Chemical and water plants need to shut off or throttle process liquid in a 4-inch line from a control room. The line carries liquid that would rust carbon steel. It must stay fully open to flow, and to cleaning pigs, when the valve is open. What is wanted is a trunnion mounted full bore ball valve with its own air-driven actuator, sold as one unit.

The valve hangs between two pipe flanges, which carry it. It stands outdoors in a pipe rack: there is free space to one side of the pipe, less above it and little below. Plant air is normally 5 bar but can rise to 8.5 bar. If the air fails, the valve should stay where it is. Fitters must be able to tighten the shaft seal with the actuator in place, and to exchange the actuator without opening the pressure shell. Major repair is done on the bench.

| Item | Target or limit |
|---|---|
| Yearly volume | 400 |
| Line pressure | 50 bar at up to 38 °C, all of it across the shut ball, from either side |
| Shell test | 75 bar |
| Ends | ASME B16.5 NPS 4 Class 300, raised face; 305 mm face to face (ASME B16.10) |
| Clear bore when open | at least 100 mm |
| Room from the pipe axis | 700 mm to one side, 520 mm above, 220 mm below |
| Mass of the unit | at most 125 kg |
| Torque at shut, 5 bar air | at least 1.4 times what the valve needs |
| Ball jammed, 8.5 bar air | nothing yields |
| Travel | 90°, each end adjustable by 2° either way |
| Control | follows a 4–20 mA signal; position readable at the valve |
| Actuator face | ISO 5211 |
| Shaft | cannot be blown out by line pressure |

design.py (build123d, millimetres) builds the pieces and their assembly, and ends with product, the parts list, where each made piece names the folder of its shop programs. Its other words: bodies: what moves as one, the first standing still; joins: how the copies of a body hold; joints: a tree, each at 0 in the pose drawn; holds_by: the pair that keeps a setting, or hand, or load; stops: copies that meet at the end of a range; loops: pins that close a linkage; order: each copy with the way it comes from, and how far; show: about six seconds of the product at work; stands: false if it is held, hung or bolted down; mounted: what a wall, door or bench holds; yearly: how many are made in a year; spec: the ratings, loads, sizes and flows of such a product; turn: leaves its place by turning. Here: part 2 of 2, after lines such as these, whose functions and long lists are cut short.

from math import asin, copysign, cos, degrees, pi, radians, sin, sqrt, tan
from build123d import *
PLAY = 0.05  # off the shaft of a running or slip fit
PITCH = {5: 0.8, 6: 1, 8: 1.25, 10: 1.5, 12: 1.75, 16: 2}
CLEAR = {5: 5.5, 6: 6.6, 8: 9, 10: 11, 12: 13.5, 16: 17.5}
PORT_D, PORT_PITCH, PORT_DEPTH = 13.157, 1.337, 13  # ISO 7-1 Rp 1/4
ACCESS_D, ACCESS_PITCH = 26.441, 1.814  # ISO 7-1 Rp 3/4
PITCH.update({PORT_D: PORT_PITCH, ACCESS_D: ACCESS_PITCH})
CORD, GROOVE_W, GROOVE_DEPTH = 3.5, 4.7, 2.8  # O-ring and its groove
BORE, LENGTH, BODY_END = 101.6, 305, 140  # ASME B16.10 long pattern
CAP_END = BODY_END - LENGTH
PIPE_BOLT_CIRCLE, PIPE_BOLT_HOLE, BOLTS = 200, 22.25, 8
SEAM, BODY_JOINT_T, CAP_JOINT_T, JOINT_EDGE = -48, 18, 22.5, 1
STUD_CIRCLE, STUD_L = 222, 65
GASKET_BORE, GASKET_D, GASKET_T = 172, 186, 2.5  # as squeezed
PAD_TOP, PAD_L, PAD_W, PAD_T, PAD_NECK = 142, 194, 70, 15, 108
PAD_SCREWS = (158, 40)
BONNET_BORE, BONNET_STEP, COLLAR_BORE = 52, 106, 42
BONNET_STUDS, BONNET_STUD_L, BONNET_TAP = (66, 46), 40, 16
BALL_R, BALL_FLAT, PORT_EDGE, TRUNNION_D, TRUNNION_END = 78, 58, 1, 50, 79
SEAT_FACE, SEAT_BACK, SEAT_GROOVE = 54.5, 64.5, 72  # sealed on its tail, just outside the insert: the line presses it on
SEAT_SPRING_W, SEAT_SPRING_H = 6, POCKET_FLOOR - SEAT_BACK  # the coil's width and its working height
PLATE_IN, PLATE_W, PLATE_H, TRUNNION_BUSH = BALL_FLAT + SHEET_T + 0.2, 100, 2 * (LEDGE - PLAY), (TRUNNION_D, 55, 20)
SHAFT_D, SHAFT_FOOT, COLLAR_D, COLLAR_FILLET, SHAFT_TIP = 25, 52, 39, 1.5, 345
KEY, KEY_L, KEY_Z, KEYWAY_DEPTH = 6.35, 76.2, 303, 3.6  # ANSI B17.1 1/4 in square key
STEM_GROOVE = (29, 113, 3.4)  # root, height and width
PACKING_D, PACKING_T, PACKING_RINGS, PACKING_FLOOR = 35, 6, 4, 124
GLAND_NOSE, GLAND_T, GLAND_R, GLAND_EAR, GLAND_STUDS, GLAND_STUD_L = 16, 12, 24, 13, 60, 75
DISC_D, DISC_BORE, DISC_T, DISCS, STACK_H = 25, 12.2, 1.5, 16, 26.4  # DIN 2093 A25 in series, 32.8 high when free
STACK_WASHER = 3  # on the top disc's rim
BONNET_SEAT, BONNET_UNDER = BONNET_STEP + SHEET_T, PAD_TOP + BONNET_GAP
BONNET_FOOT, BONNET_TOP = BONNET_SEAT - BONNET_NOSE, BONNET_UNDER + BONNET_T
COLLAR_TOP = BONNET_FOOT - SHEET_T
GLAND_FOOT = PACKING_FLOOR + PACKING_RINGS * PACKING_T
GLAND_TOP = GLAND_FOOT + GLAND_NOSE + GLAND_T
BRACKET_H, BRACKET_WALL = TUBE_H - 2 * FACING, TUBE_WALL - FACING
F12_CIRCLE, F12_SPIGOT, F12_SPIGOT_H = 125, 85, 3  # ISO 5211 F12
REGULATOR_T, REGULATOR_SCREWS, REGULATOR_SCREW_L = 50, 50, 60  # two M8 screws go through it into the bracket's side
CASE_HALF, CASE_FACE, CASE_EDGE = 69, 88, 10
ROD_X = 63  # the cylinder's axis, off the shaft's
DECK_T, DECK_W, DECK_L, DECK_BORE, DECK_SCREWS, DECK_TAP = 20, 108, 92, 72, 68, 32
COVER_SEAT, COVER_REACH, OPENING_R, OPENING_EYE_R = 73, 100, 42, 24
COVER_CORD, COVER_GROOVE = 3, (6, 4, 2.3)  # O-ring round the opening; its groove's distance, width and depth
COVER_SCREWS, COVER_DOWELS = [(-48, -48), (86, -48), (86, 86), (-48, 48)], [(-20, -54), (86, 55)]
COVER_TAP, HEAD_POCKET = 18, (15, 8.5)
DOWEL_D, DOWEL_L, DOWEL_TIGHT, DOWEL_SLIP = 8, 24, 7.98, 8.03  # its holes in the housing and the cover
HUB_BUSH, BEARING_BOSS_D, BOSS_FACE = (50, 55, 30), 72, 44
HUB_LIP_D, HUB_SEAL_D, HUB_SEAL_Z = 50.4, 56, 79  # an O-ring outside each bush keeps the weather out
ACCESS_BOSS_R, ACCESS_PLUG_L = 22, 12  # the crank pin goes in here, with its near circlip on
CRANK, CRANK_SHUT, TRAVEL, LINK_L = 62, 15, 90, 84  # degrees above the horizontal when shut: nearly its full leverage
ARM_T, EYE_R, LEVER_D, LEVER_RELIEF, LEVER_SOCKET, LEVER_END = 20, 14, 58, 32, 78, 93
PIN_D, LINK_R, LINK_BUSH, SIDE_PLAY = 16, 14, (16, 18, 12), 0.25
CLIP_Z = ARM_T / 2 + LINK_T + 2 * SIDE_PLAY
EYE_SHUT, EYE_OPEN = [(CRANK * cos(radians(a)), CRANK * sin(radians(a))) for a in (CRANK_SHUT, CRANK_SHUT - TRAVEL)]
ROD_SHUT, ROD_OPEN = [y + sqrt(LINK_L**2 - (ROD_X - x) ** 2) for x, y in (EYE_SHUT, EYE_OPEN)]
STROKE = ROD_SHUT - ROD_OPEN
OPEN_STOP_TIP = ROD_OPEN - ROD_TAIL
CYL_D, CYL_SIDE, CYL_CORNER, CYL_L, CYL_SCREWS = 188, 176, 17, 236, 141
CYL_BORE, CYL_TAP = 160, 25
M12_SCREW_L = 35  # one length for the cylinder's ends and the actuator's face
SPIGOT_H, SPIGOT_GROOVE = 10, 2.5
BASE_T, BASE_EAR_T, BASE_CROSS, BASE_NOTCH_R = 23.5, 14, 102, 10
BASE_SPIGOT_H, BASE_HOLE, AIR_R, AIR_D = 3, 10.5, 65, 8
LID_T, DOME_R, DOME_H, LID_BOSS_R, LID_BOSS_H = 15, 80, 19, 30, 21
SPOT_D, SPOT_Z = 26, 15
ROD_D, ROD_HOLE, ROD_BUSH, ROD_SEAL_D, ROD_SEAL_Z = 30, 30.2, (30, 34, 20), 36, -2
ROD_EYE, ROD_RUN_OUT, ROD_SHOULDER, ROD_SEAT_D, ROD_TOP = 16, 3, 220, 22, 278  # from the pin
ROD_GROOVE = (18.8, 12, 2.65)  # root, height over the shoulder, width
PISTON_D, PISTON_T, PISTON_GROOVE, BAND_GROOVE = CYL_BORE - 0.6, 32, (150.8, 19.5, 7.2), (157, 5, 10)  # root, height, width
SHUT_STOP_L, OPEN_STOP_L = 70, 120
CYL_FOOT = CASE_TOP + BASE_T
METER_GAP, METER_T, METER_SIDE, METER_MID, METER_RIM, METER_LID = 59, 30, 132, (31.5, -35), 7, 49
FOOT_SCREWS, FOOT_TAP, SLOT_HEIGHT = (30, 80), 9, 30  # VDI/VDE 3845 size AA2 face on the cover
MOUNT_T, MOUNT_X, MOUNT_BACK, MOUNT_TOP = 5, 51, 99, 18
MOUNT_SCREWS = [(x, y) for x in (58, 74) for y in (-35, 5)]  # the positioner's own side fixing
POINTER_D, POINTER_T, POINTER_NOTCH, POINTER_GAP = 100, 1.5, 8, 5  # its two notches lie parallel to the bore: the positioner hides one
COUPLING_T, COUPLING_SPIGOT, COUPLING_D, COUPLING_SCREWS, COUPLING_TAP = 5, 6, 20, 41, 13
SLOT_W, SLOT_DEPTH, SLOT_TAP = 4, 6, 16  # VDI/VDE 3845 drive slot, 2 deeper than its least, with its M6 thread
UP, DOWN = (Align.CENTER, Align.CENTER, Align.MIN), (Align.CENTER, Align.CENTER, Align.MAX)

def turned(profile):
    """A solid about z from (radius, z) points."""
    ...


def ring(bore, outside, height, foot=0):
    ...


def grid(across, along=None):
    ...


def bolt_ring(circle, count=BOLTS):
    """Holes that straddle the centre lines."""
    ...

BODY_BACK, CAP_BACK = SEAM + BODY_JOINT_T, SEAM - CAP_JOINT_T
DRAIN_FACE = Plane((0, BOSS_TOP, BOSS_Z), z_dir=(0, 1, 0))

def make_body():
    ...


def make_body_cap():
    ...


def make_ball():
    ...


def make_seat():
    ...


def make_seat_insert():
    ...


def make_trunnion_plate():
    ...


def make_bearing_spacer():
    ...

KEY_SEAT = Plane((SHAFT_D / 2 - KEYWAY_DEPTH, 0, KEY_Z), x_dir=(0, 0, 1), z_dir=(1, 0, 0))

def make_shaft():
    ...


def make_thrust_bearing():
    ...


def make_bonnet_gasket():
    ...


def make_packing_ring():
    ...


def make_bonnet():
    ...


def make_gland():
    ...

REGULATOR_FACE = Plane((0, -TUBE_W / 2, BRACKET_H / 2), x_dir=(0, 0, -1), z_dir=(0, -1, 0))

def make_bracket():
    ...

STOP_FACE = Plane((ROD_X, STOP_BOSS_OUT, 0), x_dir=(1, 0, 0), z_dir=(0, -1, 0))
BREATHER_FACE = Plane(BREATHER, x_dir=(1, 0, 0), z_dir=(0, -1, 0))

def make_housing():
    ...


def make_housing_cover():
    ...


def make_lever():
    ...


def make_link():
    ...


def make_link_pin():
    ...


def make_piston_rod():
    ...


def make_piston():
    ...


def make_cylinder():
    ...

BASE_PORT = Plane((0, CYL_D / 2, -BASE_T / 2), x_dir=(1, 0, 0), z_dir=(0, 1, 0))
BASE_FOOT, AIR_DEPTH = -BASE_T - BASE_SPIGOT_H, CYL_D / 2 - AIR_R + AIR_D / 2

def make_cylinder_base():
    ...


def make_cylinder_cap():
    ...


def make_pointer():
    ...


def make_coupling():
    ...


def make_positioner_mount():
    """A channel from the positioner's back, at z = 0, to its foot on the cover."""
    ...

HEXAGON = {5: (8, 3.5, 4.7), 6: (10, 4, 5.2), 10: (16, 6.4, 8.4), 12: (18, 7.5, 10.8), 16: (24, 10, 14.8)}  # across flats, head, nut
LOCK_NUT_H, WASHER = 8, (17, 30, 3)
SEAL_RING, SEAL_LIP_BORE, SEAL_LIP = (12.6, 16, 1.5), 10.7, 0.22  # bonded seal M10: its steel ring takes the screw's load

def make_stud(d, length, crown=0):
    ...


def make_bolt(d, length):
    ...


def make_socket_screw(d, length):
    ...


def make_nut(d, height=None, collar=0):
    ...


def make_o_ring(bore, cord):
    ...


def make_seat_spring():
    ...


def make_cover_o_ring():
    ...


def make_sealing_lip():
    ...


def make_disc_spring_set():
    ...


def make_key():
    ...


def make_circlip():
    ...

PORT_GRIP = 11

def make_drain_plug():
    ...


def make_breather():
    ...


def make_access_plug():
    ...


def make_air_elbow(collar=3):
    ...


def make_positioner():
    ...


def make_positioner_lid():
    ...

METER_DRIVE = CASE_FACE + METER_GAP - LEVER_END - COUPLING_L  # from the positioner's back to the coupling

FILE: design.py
def make_positioner_shaft():
    with BuildPart() as shaft:
        Cylinder(6 - PLAY, 20, align=DOWN)
        add(ring(11, 16, 2, -20))  # the collar that keeps it in its case
        add(turned([(0, 0), (6 - PLAY, 0), (6 - PLAY, 1), (11, 1), (11, 9), (7, 9), (7, METER_DRIVE - 1), (0, METER_DRIVE - 1)]))
        with Locations((0, 0, 14)):  # driver with its two pins
            Box(12, 44, 6, align=UP)
            with GridLocations(0, 36, 1, 2):
                Cylinder(3, 4, align=DOWN)
        Box(SLOT_W - PLAY, 12, METER_DRIVE + SLOT_DEPTH - 1, align=UP)
        chamfer(shaft.faces().sort_by(Axis.Z)[-1].edges(), 0.6)
    return shaft.part


def make_regulator():
    """Its back is at z = 0; y runs up."""
    width, height, port = 64, 50, -15
    with BuildPart() as regulator:
        with BuildSketch():
            RectangleRounded(width, height, 4)
        extrude(amount=REGULATOR_T)
        with Locations((0, 0, REGULATOR_T / 2)):
            Cylinder(22, 120, rotation=(90, 0, 0))  # spring case above, filter bowl below
            Cylinder(5, 140, rotation=(90, 0, 0))  # setting screw and drain
        with GridLocations(REGULATOR_SCREWS, 0, 2, 1):
            Hole(CLEAR[8] / 2)
        for side in (1, -1):
            with Locations(Plane((side * width / 2, port, REGULATOR_T / 2), z_dir=(side, 0, 0))):
                Hole(PORT_D / 2, PORT_DEPTH)
    return regulator.part


# ---- Places

AXIS_Z = OPEN_STOP_L + HEXAGON[12][1] - OPEN_STOP_TIP
CASE_X = -(PAD_TOP + BRACKET_H + CASE_FACE)
pipe = Location(Plane((0, 0, AXIS_Z), x_dir=(1, 0, 0), z_dir=(0, 1, 0)))
stem = Location(Plane((0, 0, AXIS_Z), x_dir=(0, 0, 1), z_dir=(-1, 0, 0)))
case = Location(Plane((CASE_X, 0, AXIS_Z), x_dir=(0, 1, 0), z_dir=(1, 0, 0)))
upright = Pos(CASE_X, ROD_X, AXIS_Z)
OVER = Rot(180, 0, 0)
SIDES = (Location(), OVER)


def at(z):
    return Pos(0, 0, z)


def spots(pattern):
    return pattern.local_locations


hub, rod, foot, head = stem * at(-CASE_X), upright * at(ROD_SHUT), upright * at(CYL_FOOT), upright * at(CYL_FOOT + CYL_L)
eyes = [case * Pos(*EYE_SHUT), case * Pos(ROD_X, ROD_SHUT)]
link = eyes[0] * Rot(0, 0, 90 - degrees(asin((ROD_X - EYE_SHUT[0]) / LINK_L))) * Pos(LINK_L / 2, 0)
meter = case * at(-CASE_FACE - METER_GAP)
regulator = stem * at(PAD_TOP) * REGULATOR_FACE.location
ports = [head * Pos(0, AIR_R, SPOT_Z), foot * BASE_PORT.location]
gland_studs = [stem * p for p in spots(GridLocations(GLAND_STUDS, 0, 2, 1))]
body_studs = [pipe * OVER * Pos(p.position) for p in spots(bolt_ring(STUD_CIRCLE))]

if __name__ == "__main__":
    seat, plate, packing, link_plate, pin, elbow = make_seat(), make_trunnion_plate(), make_packing_ring(), make_link(), make_link_pin(), make_air_elbow()
    body_nut, m12_screw, lock_nut, end_seal = make_nut(16), make_bolt(12, M12_SCREW_L), make_nut(12, LOCK_NUT_H), make_o_ring(154, CORD)
    assembly = Compound(children=[
        pipe * make_body(),  # Body-1
        pipe * make_body_cap(),  # Body cap-1
        pipe * at(SEAM) * ring(GASKET_BORE, GASKET_D, GASKET_T),  # Body gasket-1
        *[p * at(STUD_L - BODY_BACK) * make_stud(16, STUD_L, 1.2) for p in body_studs],  # Body stud
        *[p * at(-CAP_BACK) * body_nut for p in body_studs],  # Body nut
        pipe * DRAIN_FACE.location * make_drain_plug(),  # Drain plug-1
        *[pipe * s * seat for s in SIDES],  # Seat
        *[pipe * s * make_seat_insert() for s in SIDES],  # Seat insert
        *[pipe * s * at(SEAT_GROOVE + GROOVE_W / 2) * make_o_ring(112, CORD) for s in SIDES],  # Seat O-ring
        *[pipe * s * at(SEAT_BACK + SEAT_SPRING_H / 2) * make_seat_spring() for s in SIDES],  # Seat spring
        stem * make_ball(),  # Ball-1
        *[stem * s * at(BALL_FLAT) * make_bearing_spacer() for s in SIDES],  # Bearing spacer
        *[stem * s * plate for s in SIDES],  # Trunnion plate
        *[stem * s * at(PLATE_IN) * ring(*TRUNNION_BUSH) for s in SIDES],  # Trunnion bearing
        stem * make_shaft(),  # Shaft-1
        stem * KEY_SEAT.location * make_key(),  # Key-1
        stem * at(COLLAR_TOP) * make_thrust_bearing(),  # Thrust bearing-1
        stem * at(BONNET_STEP) * make_bonnet_gasket(),  # Bonnet gasket-1
        stem * make_bonnet(),  # Bonnet-1
        stem * at(STEM_GROOVE[1] + STEM_GROOVE[2] / 2) * make_o_ring(24.5, 2.5),  # Shaft O-ring-1
        *[stem * p * at(PAD_TOP - 12 + BONNET_STUD_L) * make_stud(10, BONNET_STUD_L) for p in spots(grid(*BONNET_STUDS))],  # Bonnet stud
        *[stem * p * at(BONNET_TOP) * make_nut(10) for p in spots(grid(*BONNET_STUDS))],  # Bonnet nut
        *[stem * at(PACKING_FLOOR + k * PACKING_T) * packing for k in range(PACKING_RINGS)],  # Packing ring
        stem * at(GLAND_FOOT) * make_gland(),  # Gland-1
        *[p * at(BONNET_UNDER + 1 + GLAND_STUD_L) * make_stud(12, GLAND_STUD_L) for p in gland_studs],  # Gland stud
        *[p * at(GLAND_TOP) * make_disc_spring_set() for p in gland_studs],  # Disc spring set
        *[p * at(GLAND_TOP + STACK_H + STACK_WASHER) * make_nut(12) for p in gland_studs],  # Gland nut
        stem * at(PAD_TOP) * make_bracket(),  # Bracket-1
        *[stem * p * at(PAD_TOP + BRACKET_WALL) * make_bolt(12, 25) for p in spots(grid(*PAD_SCREWS))],  # Pad screw
        *[case * Pos(p.position) * at(CASE_FACE + BRACKET_WALL) * m12_screw for p in spots(bolt_ring(F12_CIRCLE, 4))],  # Actuator screw
        case * make_housing(),  # Housing-1
        case * make_housing_cover(),  # Housing cover-1
        *[case * s * at(BOSS_FACE) * ring(*HUB_BUSH) for s in SIDES],  # Hub bush
        *[case * s * at(HUB_SEAL_Z + GROOVE_W / 2) * make_o_ring(49.5, CORD) for s in SIDES],  # Hub O-ring
        case * at(COVER_GROOVE[2] / 2 - COVER_SEAT) * make_cover_o_ring(),  # Cover O-ring-1

        eyes[0] * at(CASE_FACE - 2) * make_access_plug(),  # Access plug-1
        case * BREATHER_FACE.location * make_breather(),  # Breather-1
        *[case * Pos(*p, -COVER_SEAT - DOWEL_L / 2) * Cylinder(DOWEL_D / 2, DOWEL_L, align=UP) for p in COVER_DOWELS],  # Dowel
        *[case * Pos(*p, HEAD_POCKET[1] - CASE_FACE) * OVER * make_socket_screw(8, 20) for p in COVER_SCREWS],  # Cover screw
        hub * make_lever(),  # Lever-1
        *[link * s * at(ARM_T / 2 + SIDE_PLAY) * link_plate for s in SIDES],  # Link
        *[e * s * at(ARM_T / 2 + SIDE_PLAY) * ring(*LINK_BUSH) for e in eyes for s in SIDES],  # Link bush
        *[e * pin for e in eyes],  # Link pin
        *[e * s * at(CLIP_Z + PLAY) * make_circlip() for e in eyes for s in SIDES],  # Circlip
        rod * make_piston_rod(),  # Piston rod-1
        rod * at(ROD_SHOULDER + ROD_GROOVE[1] + ROD_GROOVE[2] / 2) * make_o_ring(18.5, 2),  # Piston centre O-ring-1
        rod * at(ROD_SHOULDER) * make_piston(),  # Piston-1
        rod * at(ROD_SHOULDER + PISTON_GROOVE[1] + PISTON_GROOVE[2] / 2) * make_o_ring(150, 5.3),  # Piston O-ring-1
        rod * at(ROD_SHOULDER + BAND_GROOVE[1] + 0.15) * ring(BAND_GROOVE[0], CYL_BORE - 2 * PLAY, BAND_GROOVE[2] - 0.3),  # Guide band-1
        rod * at(ROD_SHOULDER + PISTON_T) * ring(*WASHER),  # Piston washer-1
        rod * at(ROD_SHOULDER + PISTON_T + WASHER[2]) * make_nut(16, collar=4.8),  # Piston nut-1
        foot * make_cylinder_base(),  # Cylinder base-1

        foot * at(BASE_FOOT) * ring(*ROD_BUSH),  # Rod bush-1
        foot * at(ROD_SEAL_Z + GROOVE_W / 2) * make_o_ring(29.5, CORD),  # Rod O-ring-1
        *[foot * p * at(SPIGOT_H) * ring(*SEAL_RING) for p in spots(grid(DECK_SCREWS))],  # Sealing ring
        *[foot * p * at(SPIGOT_H) * make_sealing_lip() for p in spots(grid(DECK_SCREWS))],  # Sealing lip
        *[foot * p * at(SPIGOT_H + SEAL_RING[2]) * make_socket_screw(10, 50) for p in spots(grid(DECK_SCREWS))],  # Base screw
        foot * make_cylinder(),  # Cylinder-1
        head * make_cylinder_cap(),  # Cylinder cap-1
        *[p * at(SPIGOT_GROOVE + GROOVE_W / 2) * end_seal for p in (foot, head * OVER)],  # Cylinder O-ring
        *[end * p * m12_screw for end in (foot * OVER * at(BASE_EAR_T), head * at(LID_T)) for p in spots(grid(CYL_SCREWS))],  # Cylinder screw
        rod * at(ROD_TOP + SHUT_STOP_L) * make_bolt(12, SHUT_STOP_L),  # Shut stop screw-1
        upright * at(OPEN_STOP_TIP - OPEN_STOP_L) * OVER * make_bolt(12, OPEN_STOP_L),  # Open stop screw-1
        *[p * lock_nut for p in (head * at(LID_BOSS_H), case * STOP_FACE.location)],  # Lock nut
        *[p * elbow for p in ports],  # Air elbow
        hub * at(LEVER_END + COUPLING_T) * make_pointer(),  # Pointer-1
        hub * at(LEVER_END) * make_coupling(),  # Coupling-1
        *[hub * p * at(LEVER_END + POINTER_T + COUPLING_T) * make_socket_screw(5, 16) for p in spots(GridLocations(0, COUPLING_SCREWS, 1, 2))],  # Coupling screw
        meter * make_positioner_mount(),  # Positioner mount-1
        *[meter * p * at(METER_GAP - MOUNT_T) * OVER * make_bolt(5, 12) for p in spots(grid(*FOOT_SCREWS))],  # Foot screw
        *[meter * Pos(*p, MOUNT_T) * make_bolt(6, 16) for p in MOUNT_SCREWS],  # Mount screw
        meter * make_positioner(),  # Positioner-1
        meter * at(-METER_T) * make_positioner_lid(),  # Positioner lid-1
        meter * make_positioner_shaft(),  # Positioner shaft-1
        regulator * make_regulator(),  # Regulator-1
        *[regulator * p * at(REGULATOR_T) * make_socket_screw(8, REGULATOR_SCREW_L) for p in spots(GridLocations(REGULATOR_SCREWS, 0, 2, 1))],  # Regulator screw
    ])

STAINLESS, IRON, PAINT, BRIGHT = "stainless steel 316", "cast iron", "#8c8f93 paint", "stainless steel"
METER = "electro-pneumatic valve positioner, double-acting, 4-20 mA, 4 x M6 side fixing, floating driver for a VDI/VDE 3845 slot"
BONDED = "bonded seal M10, 10.7 x 16 x 1.5, nitrile, 400 bar"


def made(name, material, finish, **more):
    return {name: {"folder": name.lower().replace(" ", "_"), "material": material, "finish": finish, **more}}


def bought(name, what, material=None, finish=BRIGHT, **more):
    return {name: {"bought": what, "finish": finish, **({"material": material} if material else {}), **more}}


def o_ring(name, size, rubber="rubber NBR"):
    return bought(name, f"ORING {size}", rubber, "black rubber")


def bush(name, size, backing="mild steel"):
    return bought(name, "wrapped composite bush {} x {} x {}".format(*size), f"{backing} strip with sintered bronze and PTFE lining", "tin-plated steel")


def copies(name, *numbers):
    return [f"{name}-{n}" for n in numbers]


def every(name, count):
    return copies(name, *range(1, count + 1))


def put(names, *moves):
    """Copies that come in along these moves, given from their place outward."""
    names = [names] if isinstance(names, str) else names
    return {"put": names, "path": [list(m) for m in moves]} if moves else {"put": names}


def group(name, steps, *moves):
    return [{"group": name, "steps": steps}, put("@" + name, *moves)]


def x(d):
    return (d, 0, 0)


def y(d):
    return (0, d, 0)


def z(d):
    return (0, 0, d)


def seat_steps(n, way):
    return [put(f"Seat-{n}"), put(f"Seat insert-{n}", y(-15 * way)), put(f"Seat O-ring-{n}", y(20 * way)), put(f"Seat spring-{n}", y(15 * way))]


def plate_steps(n, way):
    return [put(f"Bearing spacer-{n}", x(25 * way)),
            *group(f"plate {n}", [put(f"Trunnion plate-{n}"), put(f"Trunnion bearing-{n}", x(-20 * way))], x(25 * way))]


def link_steps(n, way):
    return group(f"link {n}", [put(f"Link-{n}"), put(copies("Link bush", n, n + 2), x(20 * way))], x(25 * way))


def base_screw_steps(n):
    return group(f"base screw {n}", [put(f"Base screw-{n}"), put([f"Sealing ring-{n}", f"Sealing lip-{n}"], z(-55))], z(280))


OFF_SHAFT = x(BONNET_STEP - SHAFT_TIP - 10)
VALVE_STEPS = [
    put("Body-1"), put(every("Body stud", BOLTS), y(-30)), put(every("Bonnet stud", 4), x(-20)), put("Drain plug-1", z(-20)),
    *group("body seat", seat_steps(1, 1), y(-140)),
    *group("ball", [put("Ball-1"), *plate_steps(1, -1), *plate_steps(2, 1)], y(-180)),
    put("Shaft-1", x(-130)), put(["Thrust bearing-1", "Bonnet gasket-1"], OFF_SHAFT),
    *group("bonnet", [put("Bonnet-1"), put("Shaft O-ring-1", x(-60))], OFF_SHAFT), put(every("Bonnet nut", 4), x(-20)),
    *[put(name, OFF_SHAFT) for name in every("Packing ring", PACKING_RINGS)],
    put(every("Gland stud", 2), x(-25)), put("Gland-1", OFF_SHAFT), put(every("Disc spring set", 2), x(-55)), put(every("Gland nut", 2), x(-20)),
    put("Body gasket-1", y(-60)),
    *group("cap", [put("Body cap-1"), *group("cap seat", seat_steps(2, -1), y(60))], y(-80)),
    *[put(f"Body nut-{n + 1}", y(-28), (p.position.X / 2, 0, (p.position.Z - AXIS_Z) / 2)) for n, p in enumerate(body_studs)],
    put("Key-1", z(20)), put("Bracket-1", OFF_SHAFT),
    put(copies("Pad screw", 1, 2), x(-30), z(-50)), put(copies("Pad screw", 3, 4), x(-30), z(50))]
ACTUATOR_STEPS = [
    put("Housing-1"), put("Breather-1", z(-20)), put("Hub bush-1", x(-160)), put("Hub O-ring-1", x(20)), put(every("Dowel", 2), x(-20)),
    put("Lever-1", x(-180)),
    *group("rod", [put("Piston rod-1"), put("Link pin-2", x(-50)), *link_steps(1, 1), *link_steps(2, -1),
                   put("Circlip-3", x(10)), put("Circlip-4", x(-10))], z(150)),
    *group("crank pin", [put("Link pin-1"), put("Circlip-1", x(10))], x(125)), put("Circlip-2", x(-60)), put("Access plug-1", x(20)),
    put("Cover O-ring-1", x(-30)),
    *group("cover", [put("Housing cover-1"), put("Hub bush-2", x(40)), put("Hub O-ring-2", x(-15))], x(-60)), put(every("Cover screw", 4), x(-30)),
    *group("cylinder", [put("Cylinder base-1"), put("Rod bush-1", z(-30)), put("Rod O-ring-1", z(20)), put("Cylinder O-ring-1", z(15)),
                        put("Cylinder-1", z(20)), put(copies("Cylinder screw", 1, 2, 3, 4), z(-40))], z(260)),
    *[step for n in range(1, 5) for step in base_screw_steps(n)], put("Piston centre O-ring-1", z(70)),
    *group("piston", [put("Piston-1"), put("Piston O-ring-1", z(20)), put("Guide band-1", z(-20))], z(80)),
    put("Piston washer-1", z(45)), put("Piston nut-1", z(45)),
    *group("cylinder cap", [put("Cylinder cap-1"), put("Cylinder O-ring-2", z(-15))], z(30)), put(copies("Cylinder screw", 5, 6, 7, 8), z(40)),
    *group("shut stop", [put("Shut stop screw-1"), put("Lock nut-1", z(-45))], z(45)),
    *group("open stop", [put("Open stop screw-1"), put("Lock nut-2", z(105))], z(-95)), put("Air elbow-1", z(20)), put("Air elbow-2", y(20))]
RATED_BAR, AIR_BAR, AIR_BAR_MOST, RATED_TORQUE = 50, 5, 8.5, 400  # Class 300; air supply; newton metres, of which the shut valve takes 280 at 50 bar
THRUST = AIR_BAR / 10 * pi / 4 * (CYL_BORE**2 - ROD_D**2)
STALL_TORQUE = AIR_BAR_MOST / 10 * pi / 4 * CYL_BORE**2 * CRANK / 1000  # on a blocked ball, before friction
PORT_THREAD = [{"male": True, "d": PORT_D, "pitch": PORT_PITCH, "from": [0, 0, 0], "to": [0, 0, -PORT_GRIP]}]

product = {
    "name": "Trunnion mounted full bore ball valve DN100 Class 300 with pneumatic actuator",
    "yearly": 400,
    "pieces": {
        **made("Body", STAINLESS, BRIGHT), **made("Body cap", STAINLESS, BRIGHT), **made("Trunnion plate", STAINLESS, BRIGHT),
        **made("Ball", STAINLESS, "chrome"),  # the stainless castings are solution annealed
        **made("Seat", STAINLESS, BRIGHT), **made("Seat insert", "PTFE", "white plastic", set=True),  # a carbon-filled grade
        **made("Shaft", "stainless steel 420", BRIGHT),
        **made("Bonnet", STAINLESS, BRIGHT), **made("Gland", STAINLESS, BRIGHT),
        **made("Bearing spacer", "PTFE", "white plastic"), **made("Thrust bearing", "PTFE", "white plastic"),
        **made("Bonnet gasket", "PTFE", "white plastic"), **made("Packing ring", "PTFE", "white plastic"),
        **made("Bracket", "structural steel S355", PAINT), **made("Housing", IRON, PAINT), **made("Housing cover", IRON, PAINT),
        **made("Lever", "ductile iron", "nickel"), **made("Link", "structural steel S355", "blackened steel"),
        **made("Link pin", "alloy steel 42CrMo4", "blackened steel"), **made("Piston rod", "alloy steel 42CrMo4", "chrome"),
        **made("Piston", "aluminium 6061-T6", "aluminium"), **made("Cylinder base", IRON, PAINT),
        **made("Cylinder", "aluminium 6063-T6", "#8c8f93 anodised aluminium"), **made("Cylinder cap", IRON, PAINT),
        **made("Pointer", "stainless steel 304", BRIGHT), **made("Coupling", "stainless steel 303", BRIGHT),
        **made("Positioner mount", "stainless steel 304", BRIGHT),
        **bought("Body gasket", f"spiral wound gasket {GASKET_BORE} x {GASKET_D} x 3.2, graphite filled", "graphite and stainless steel 316", "dark grey", grams=40),
        # Studs, nuts and screws are class A4-80, and the screws of bracket, regulator, cover, cylinder base and mount go in with thread locker
        **bought("Body stud", f"ROD M16x{STUD_L}", STAINLESS), **bought("Body nut", "ISO4032 M16", STAINLESS),
        **bought("Bonnet stud", f"ROD M10x{BONNET_STUD_L}", STAINLESS), **bought("Bonnet nut", "ISO4032 M10", STAINLESS),
        **bought("Gland stud", f"ROD M12x{GLAND_STUD_L}", STAINLESS), **bought("Gland nut", "ISO4032 M12", STAINLESS),
        # Taper threads and the joint under the cylinder base take non-hardening sealant
        **bought("Drain plug", "hexagon head taper plug R1/4", STAINLESS, grams=22, threads=PORT_THREAD),
        **bought("Breather", "sintered breather plug R1/4", STAINLESS, grams=18, threads=PORT_THREAD),
        **bought("Access plug", "taper screw plug DIN906 R3/4, steel, hexagon socket 12", "mild steel S235", "zinc steel", grams=41, threads=[
            {"male": True, "d": ACCESS_D, "pitch": ACCESS_PITCH, "from": [0, 0, 0], "to": [0, 0, -ACCESS_PLUG_L]}]),
        **bought("Seat spring", "canted coil ring spring, bore 118, coil 6 wide, 5.3 high free, 4.5 fitted, 1500 N", "nickel alloy 625", grams=25),
        **bought("Disc spring set", "disc spring set 25 x 12.2, 32.8 free, 26.4 fitted, 2850 N, with 3 mm load washer", "stainless spring steel 301", grams=80),
        **bought("Key", f"square key ANSI B17.1 {KEY} x {KEY} x {KEY_L}, hardened and tempered", "alloy steel 42CrMo4", grams=24),
        **o_ring("Seat O-ring", "112x3.5", "rubber FKM"), **o_ring("Shaft O-ring", "24.5x2.5", "rubber FKM"),
        **o_ring("Cylinder O-ring", "154x3.5"), **o_ring("Piston O-ring", "150x5.3"),
        **o_ring("Rod O-ring", "29.5x3.5"), **o_ring("Piston centre O-ring", "18.5x2"), **o_ring("Hub O-ring", "49.5x3.5"),
        **bought("Cover O-ring", "nitrile O-ring, bore 116, cord 3, laid in its groove", "rubber NBR", "black rubber", grams=3),
        **bush("Trunnion bearing", TRUNNION_BUSH, STAINLESS), **bush("Hub bush", HUB_BUSH), **bush("Link bush", LINK_BUSH), **bush("Rod bush", ROD_BUSH),
        **bought("Guide band", "split piston guide band 160 x 9.7 x 1.5", "PTFE", "brown plastic", grams=17, flexible=True),
        **bought("Circlip", "shaft circlip DIN 471 16 x 1, groove 15.2 x 1.1", "spring steel", "blackened spring steel", grams=0.8, flexible=True),
        **bought("Sealing ring", BONDED, "zinc steel", "zinc steel", grams=0.9), **bought("Sealing lip", BONDED, "rubber NBR", "black rubber", grams=0.07),
        **bought("Pad screw", "ISO4017 M12x25"), **bought("Actuator screw", f"ISO4017 M12x{M12_SCREW_L}"), **bought("Mount screw", "ISO4017 M6x16"),
        **bought("Cylinder screw", f"ISO4017 M12x{M12_SCREW_L}", finish=PAINT), **bought("Foot screw", "ISO4017 M5x12"),
        # The lock nut's ring is pressed into the thread and on to the boss; it is drawn as part of the nut
        **bought("Lock nut", "sealing lock nut M12, 18 across flats, 8 high, with polyamide ring", STAINLESS, grams=11, threads=[
            {"male": False, "d": 12, "pitch": PITCH[12], "from": [0, 0, 0], "to": [0, 0, LOCK_NUT_H]}]),
        **bought("Shut stop screw", f"ISO4017 M12x{SHUT_STOP_L}"), **bought("Open stop screw", f"ISO4017 M12x{OPEN_STOP_L}"),
        **bought("Cover screw", "ISO4762 M8x20"), **bought("Base screw", "ISO4762 M10x50"), **bought("Coupling screw", "ISO4762 M5x16"),
        **bought("Dowel", f"ISO2338 {DOWEL_D}x{DOWEL_L}"), **bought("Piston washer", "ISO7089 M16"), **bought("Piston nut", "ISO7040 M16"),
        **bought("Air elbow", "compression elbow 1/4 in, 8 mm tube", STAINLESS, grams=60, threads=PORT_THREAD),
        **bought("Regulator", "filter regulator 1/4 in, relieving, set and locked at 5 bar, two through holes for M8 screws", "aluminium", PAINT, grams=500),
        **bought("Regulator screw", f"ISO4762 M8x{REGULATOR_SCREW_L}"),
        # The regulator's air supply, its tube to the positioner, the positioner's cable and its tubes to the two elbows are run on site and left off
        **bought("Positioner", METER, "aluminium", "#3c3d42 paint", grams=1500, threads=[
            {"male": False, "d": 6, "pitch": 1, "from": [*p, 0], "to": [*p, -14]} for p in MOUNT_SCREWS]),
        **bought("Positioner lid", METER, "PC", "#8c8f93 plastic", grams=250), **bought("Positioner shaft", METER, STAINLESS, grams=60),
    },
    "bodies": {
        "frame": ["Body-1"],
        "rotor": ["Lever-1", "Key-1", "Shaft-1", "Ball-1", "Pointer-1", "Coupling-1", *every("Coupling screw", 2), "Positioner shaft-1",
                  "Link pin-1", *copies("Circlip", 1, 2)],
        "links": [*every("Link", 2), *every("Link bush", 4)],
        "piston": ["Piston rod-1", "Piston-1", "Piston O-ring-1", "Piston centre O-ring-1", "Guide band-1", "Piston washer-1", "Piston nut-1",
                   "Link pin-2", *copies("Circlip", 3, 4)],
    },
    # The wrapped bushes are drawn as fitted: they are sold 0.05 to 0.15 over their bores
    "joins": [[a, b, "press"] for a, b in [
        *zip(every("Seat insert", 2), every("Seat", 2)), *zip(every("Trunnion bearing", 2), every("Trunnion plate", 2)),
        *zip(every("Link bush", 4), every("Link", 2) * 2), ("Hub bush-1", "Housing-1"), ("Hub bush-2", "Housing cover-1"), ("Rod bush-1", "Cylinder base-1"),
        ("Dowel-1", "Housing-1"), ("Dowel-2", "Housing-1")]],
    "joints": [  # air on the piston drives all three; without air, the O-ring's friction holds the piston's weight, and that of the seats the ball
        {"name": "turn", "type": "hinge", "on": "frame", "moves": "rotor", "at": [CASE_X, 0, AXIS_Z], "axis": [-1, 0, 0], "range": [0, TRAVEL],
         "holds_by": ["Piston O-ring-1", "Cylinder-1"]},
        {"name": "swing", "type": "hinge", "on": "rotor", "moves": "links", "at": list(eyes[0].position), "axis": [1, 0, 0]},
        {"name": "stroke", "type": "slide", "on": "frame", "moves": "piston", "at": list(foot.position), "axis": [0, 0, -1], "range": [0, STROKE],
         "holds_by": ["Piston O-ring-1", "Cylinder-1"]},
    ],
    "loops": [{"between": ["links", "piston"], "at": list(eyes[1].position), "axis": [1, 0, 0]}],
    # Each stop screw sets its end by 3 degrees either way; they are drawn as set and locked
    "stops": [{"joint": "turn", "at": 0, "between": ["Piston rod-1", "Shut stop screw-1"]},
              {"joint": "turn", "at": TRAVEL, "between": ["Piston rod-1", "Open stop screw-1"]}],
    "order": [*VALVE_STEPS, *group("actuator", ACTUATOR_STEPS, x(-LEVER_SOCKET - 15)), put(every("Actuator screw", 4), x(M12_SCREW_L + 2)),
              put("Positioner mount-1", x(-15)), put(every("Foot screw", 4), x(-20)),
              put("Coupling-1", x(-60)), put("Pointer-1", x(-60)), put(every("Coupling screw", 2), x(-20)),
              put(["Positioner-1", "Positioner lid-1", "Positioner shaft-1"], x(-30)), put(every("Mount screw", 4), x(20)),
              put("Regulator-1", y(-20)), put(every("Regulator screw", 2), y(-70))],
    "show": [{"move": {"turn": TRAVEL}, "seconds": 2.5}, {"move": {"turn": TRAVEL / 2}, "seconds": 1.5}, {"move": {"turn": 0}, "seconds": 2}],
    "stands": False,
    "mounted": ["Body-1", "Body cap-1"],

    "spec": {
        "mates": [["Body-1", f"PCD {PIPE_BOLT_CIRCLE}"], ["Body cap-1", f"PCD {PIPE_BOLT_CIRCLE}"], ["Housing-1", f"PCD {F12_CIRCLE}"]],
        "flows": [{"of": "water", "bar": RATED_BAR, "in": [0, CAP_END + 5, AXIS_Z], "out": [0, BODY_END - 5, AXIS_Z],
                   "open": {"turn": TRAVEL}, "shut": {"turn": 0}, "bore": 100},
                  *[{"of": "air", "bar": AIR_BAR_MOST, "in": list((port * Pos(0, 25, 24)).position), "out": list(room.position), "bore": 6}
                    for port, room in zip(ports, (head * Pos(0, -AIR_R, -SPIGOT_H), foot * Pos(0, -AIR_R, 2 * SPIGOT_H)))]],
        "work": [{"drive": "stroke", "by": "fluid", "out": "turn", "travel": TRAVEL, "newtons": 1000 * RATED_TORQUE, "rated": round(THRUST)}],
        "loads": [{"in": "Body-1", "bar": RATED_BAR}, {"in": "Body cap-1", "bar": RATED_BAR}, {"in": "Cylinder-1", "bar": AIR_BAR_MOST},
                  {"joint": "turn", "newton_metres": round(STALL_TORQUE)}],
    },
}
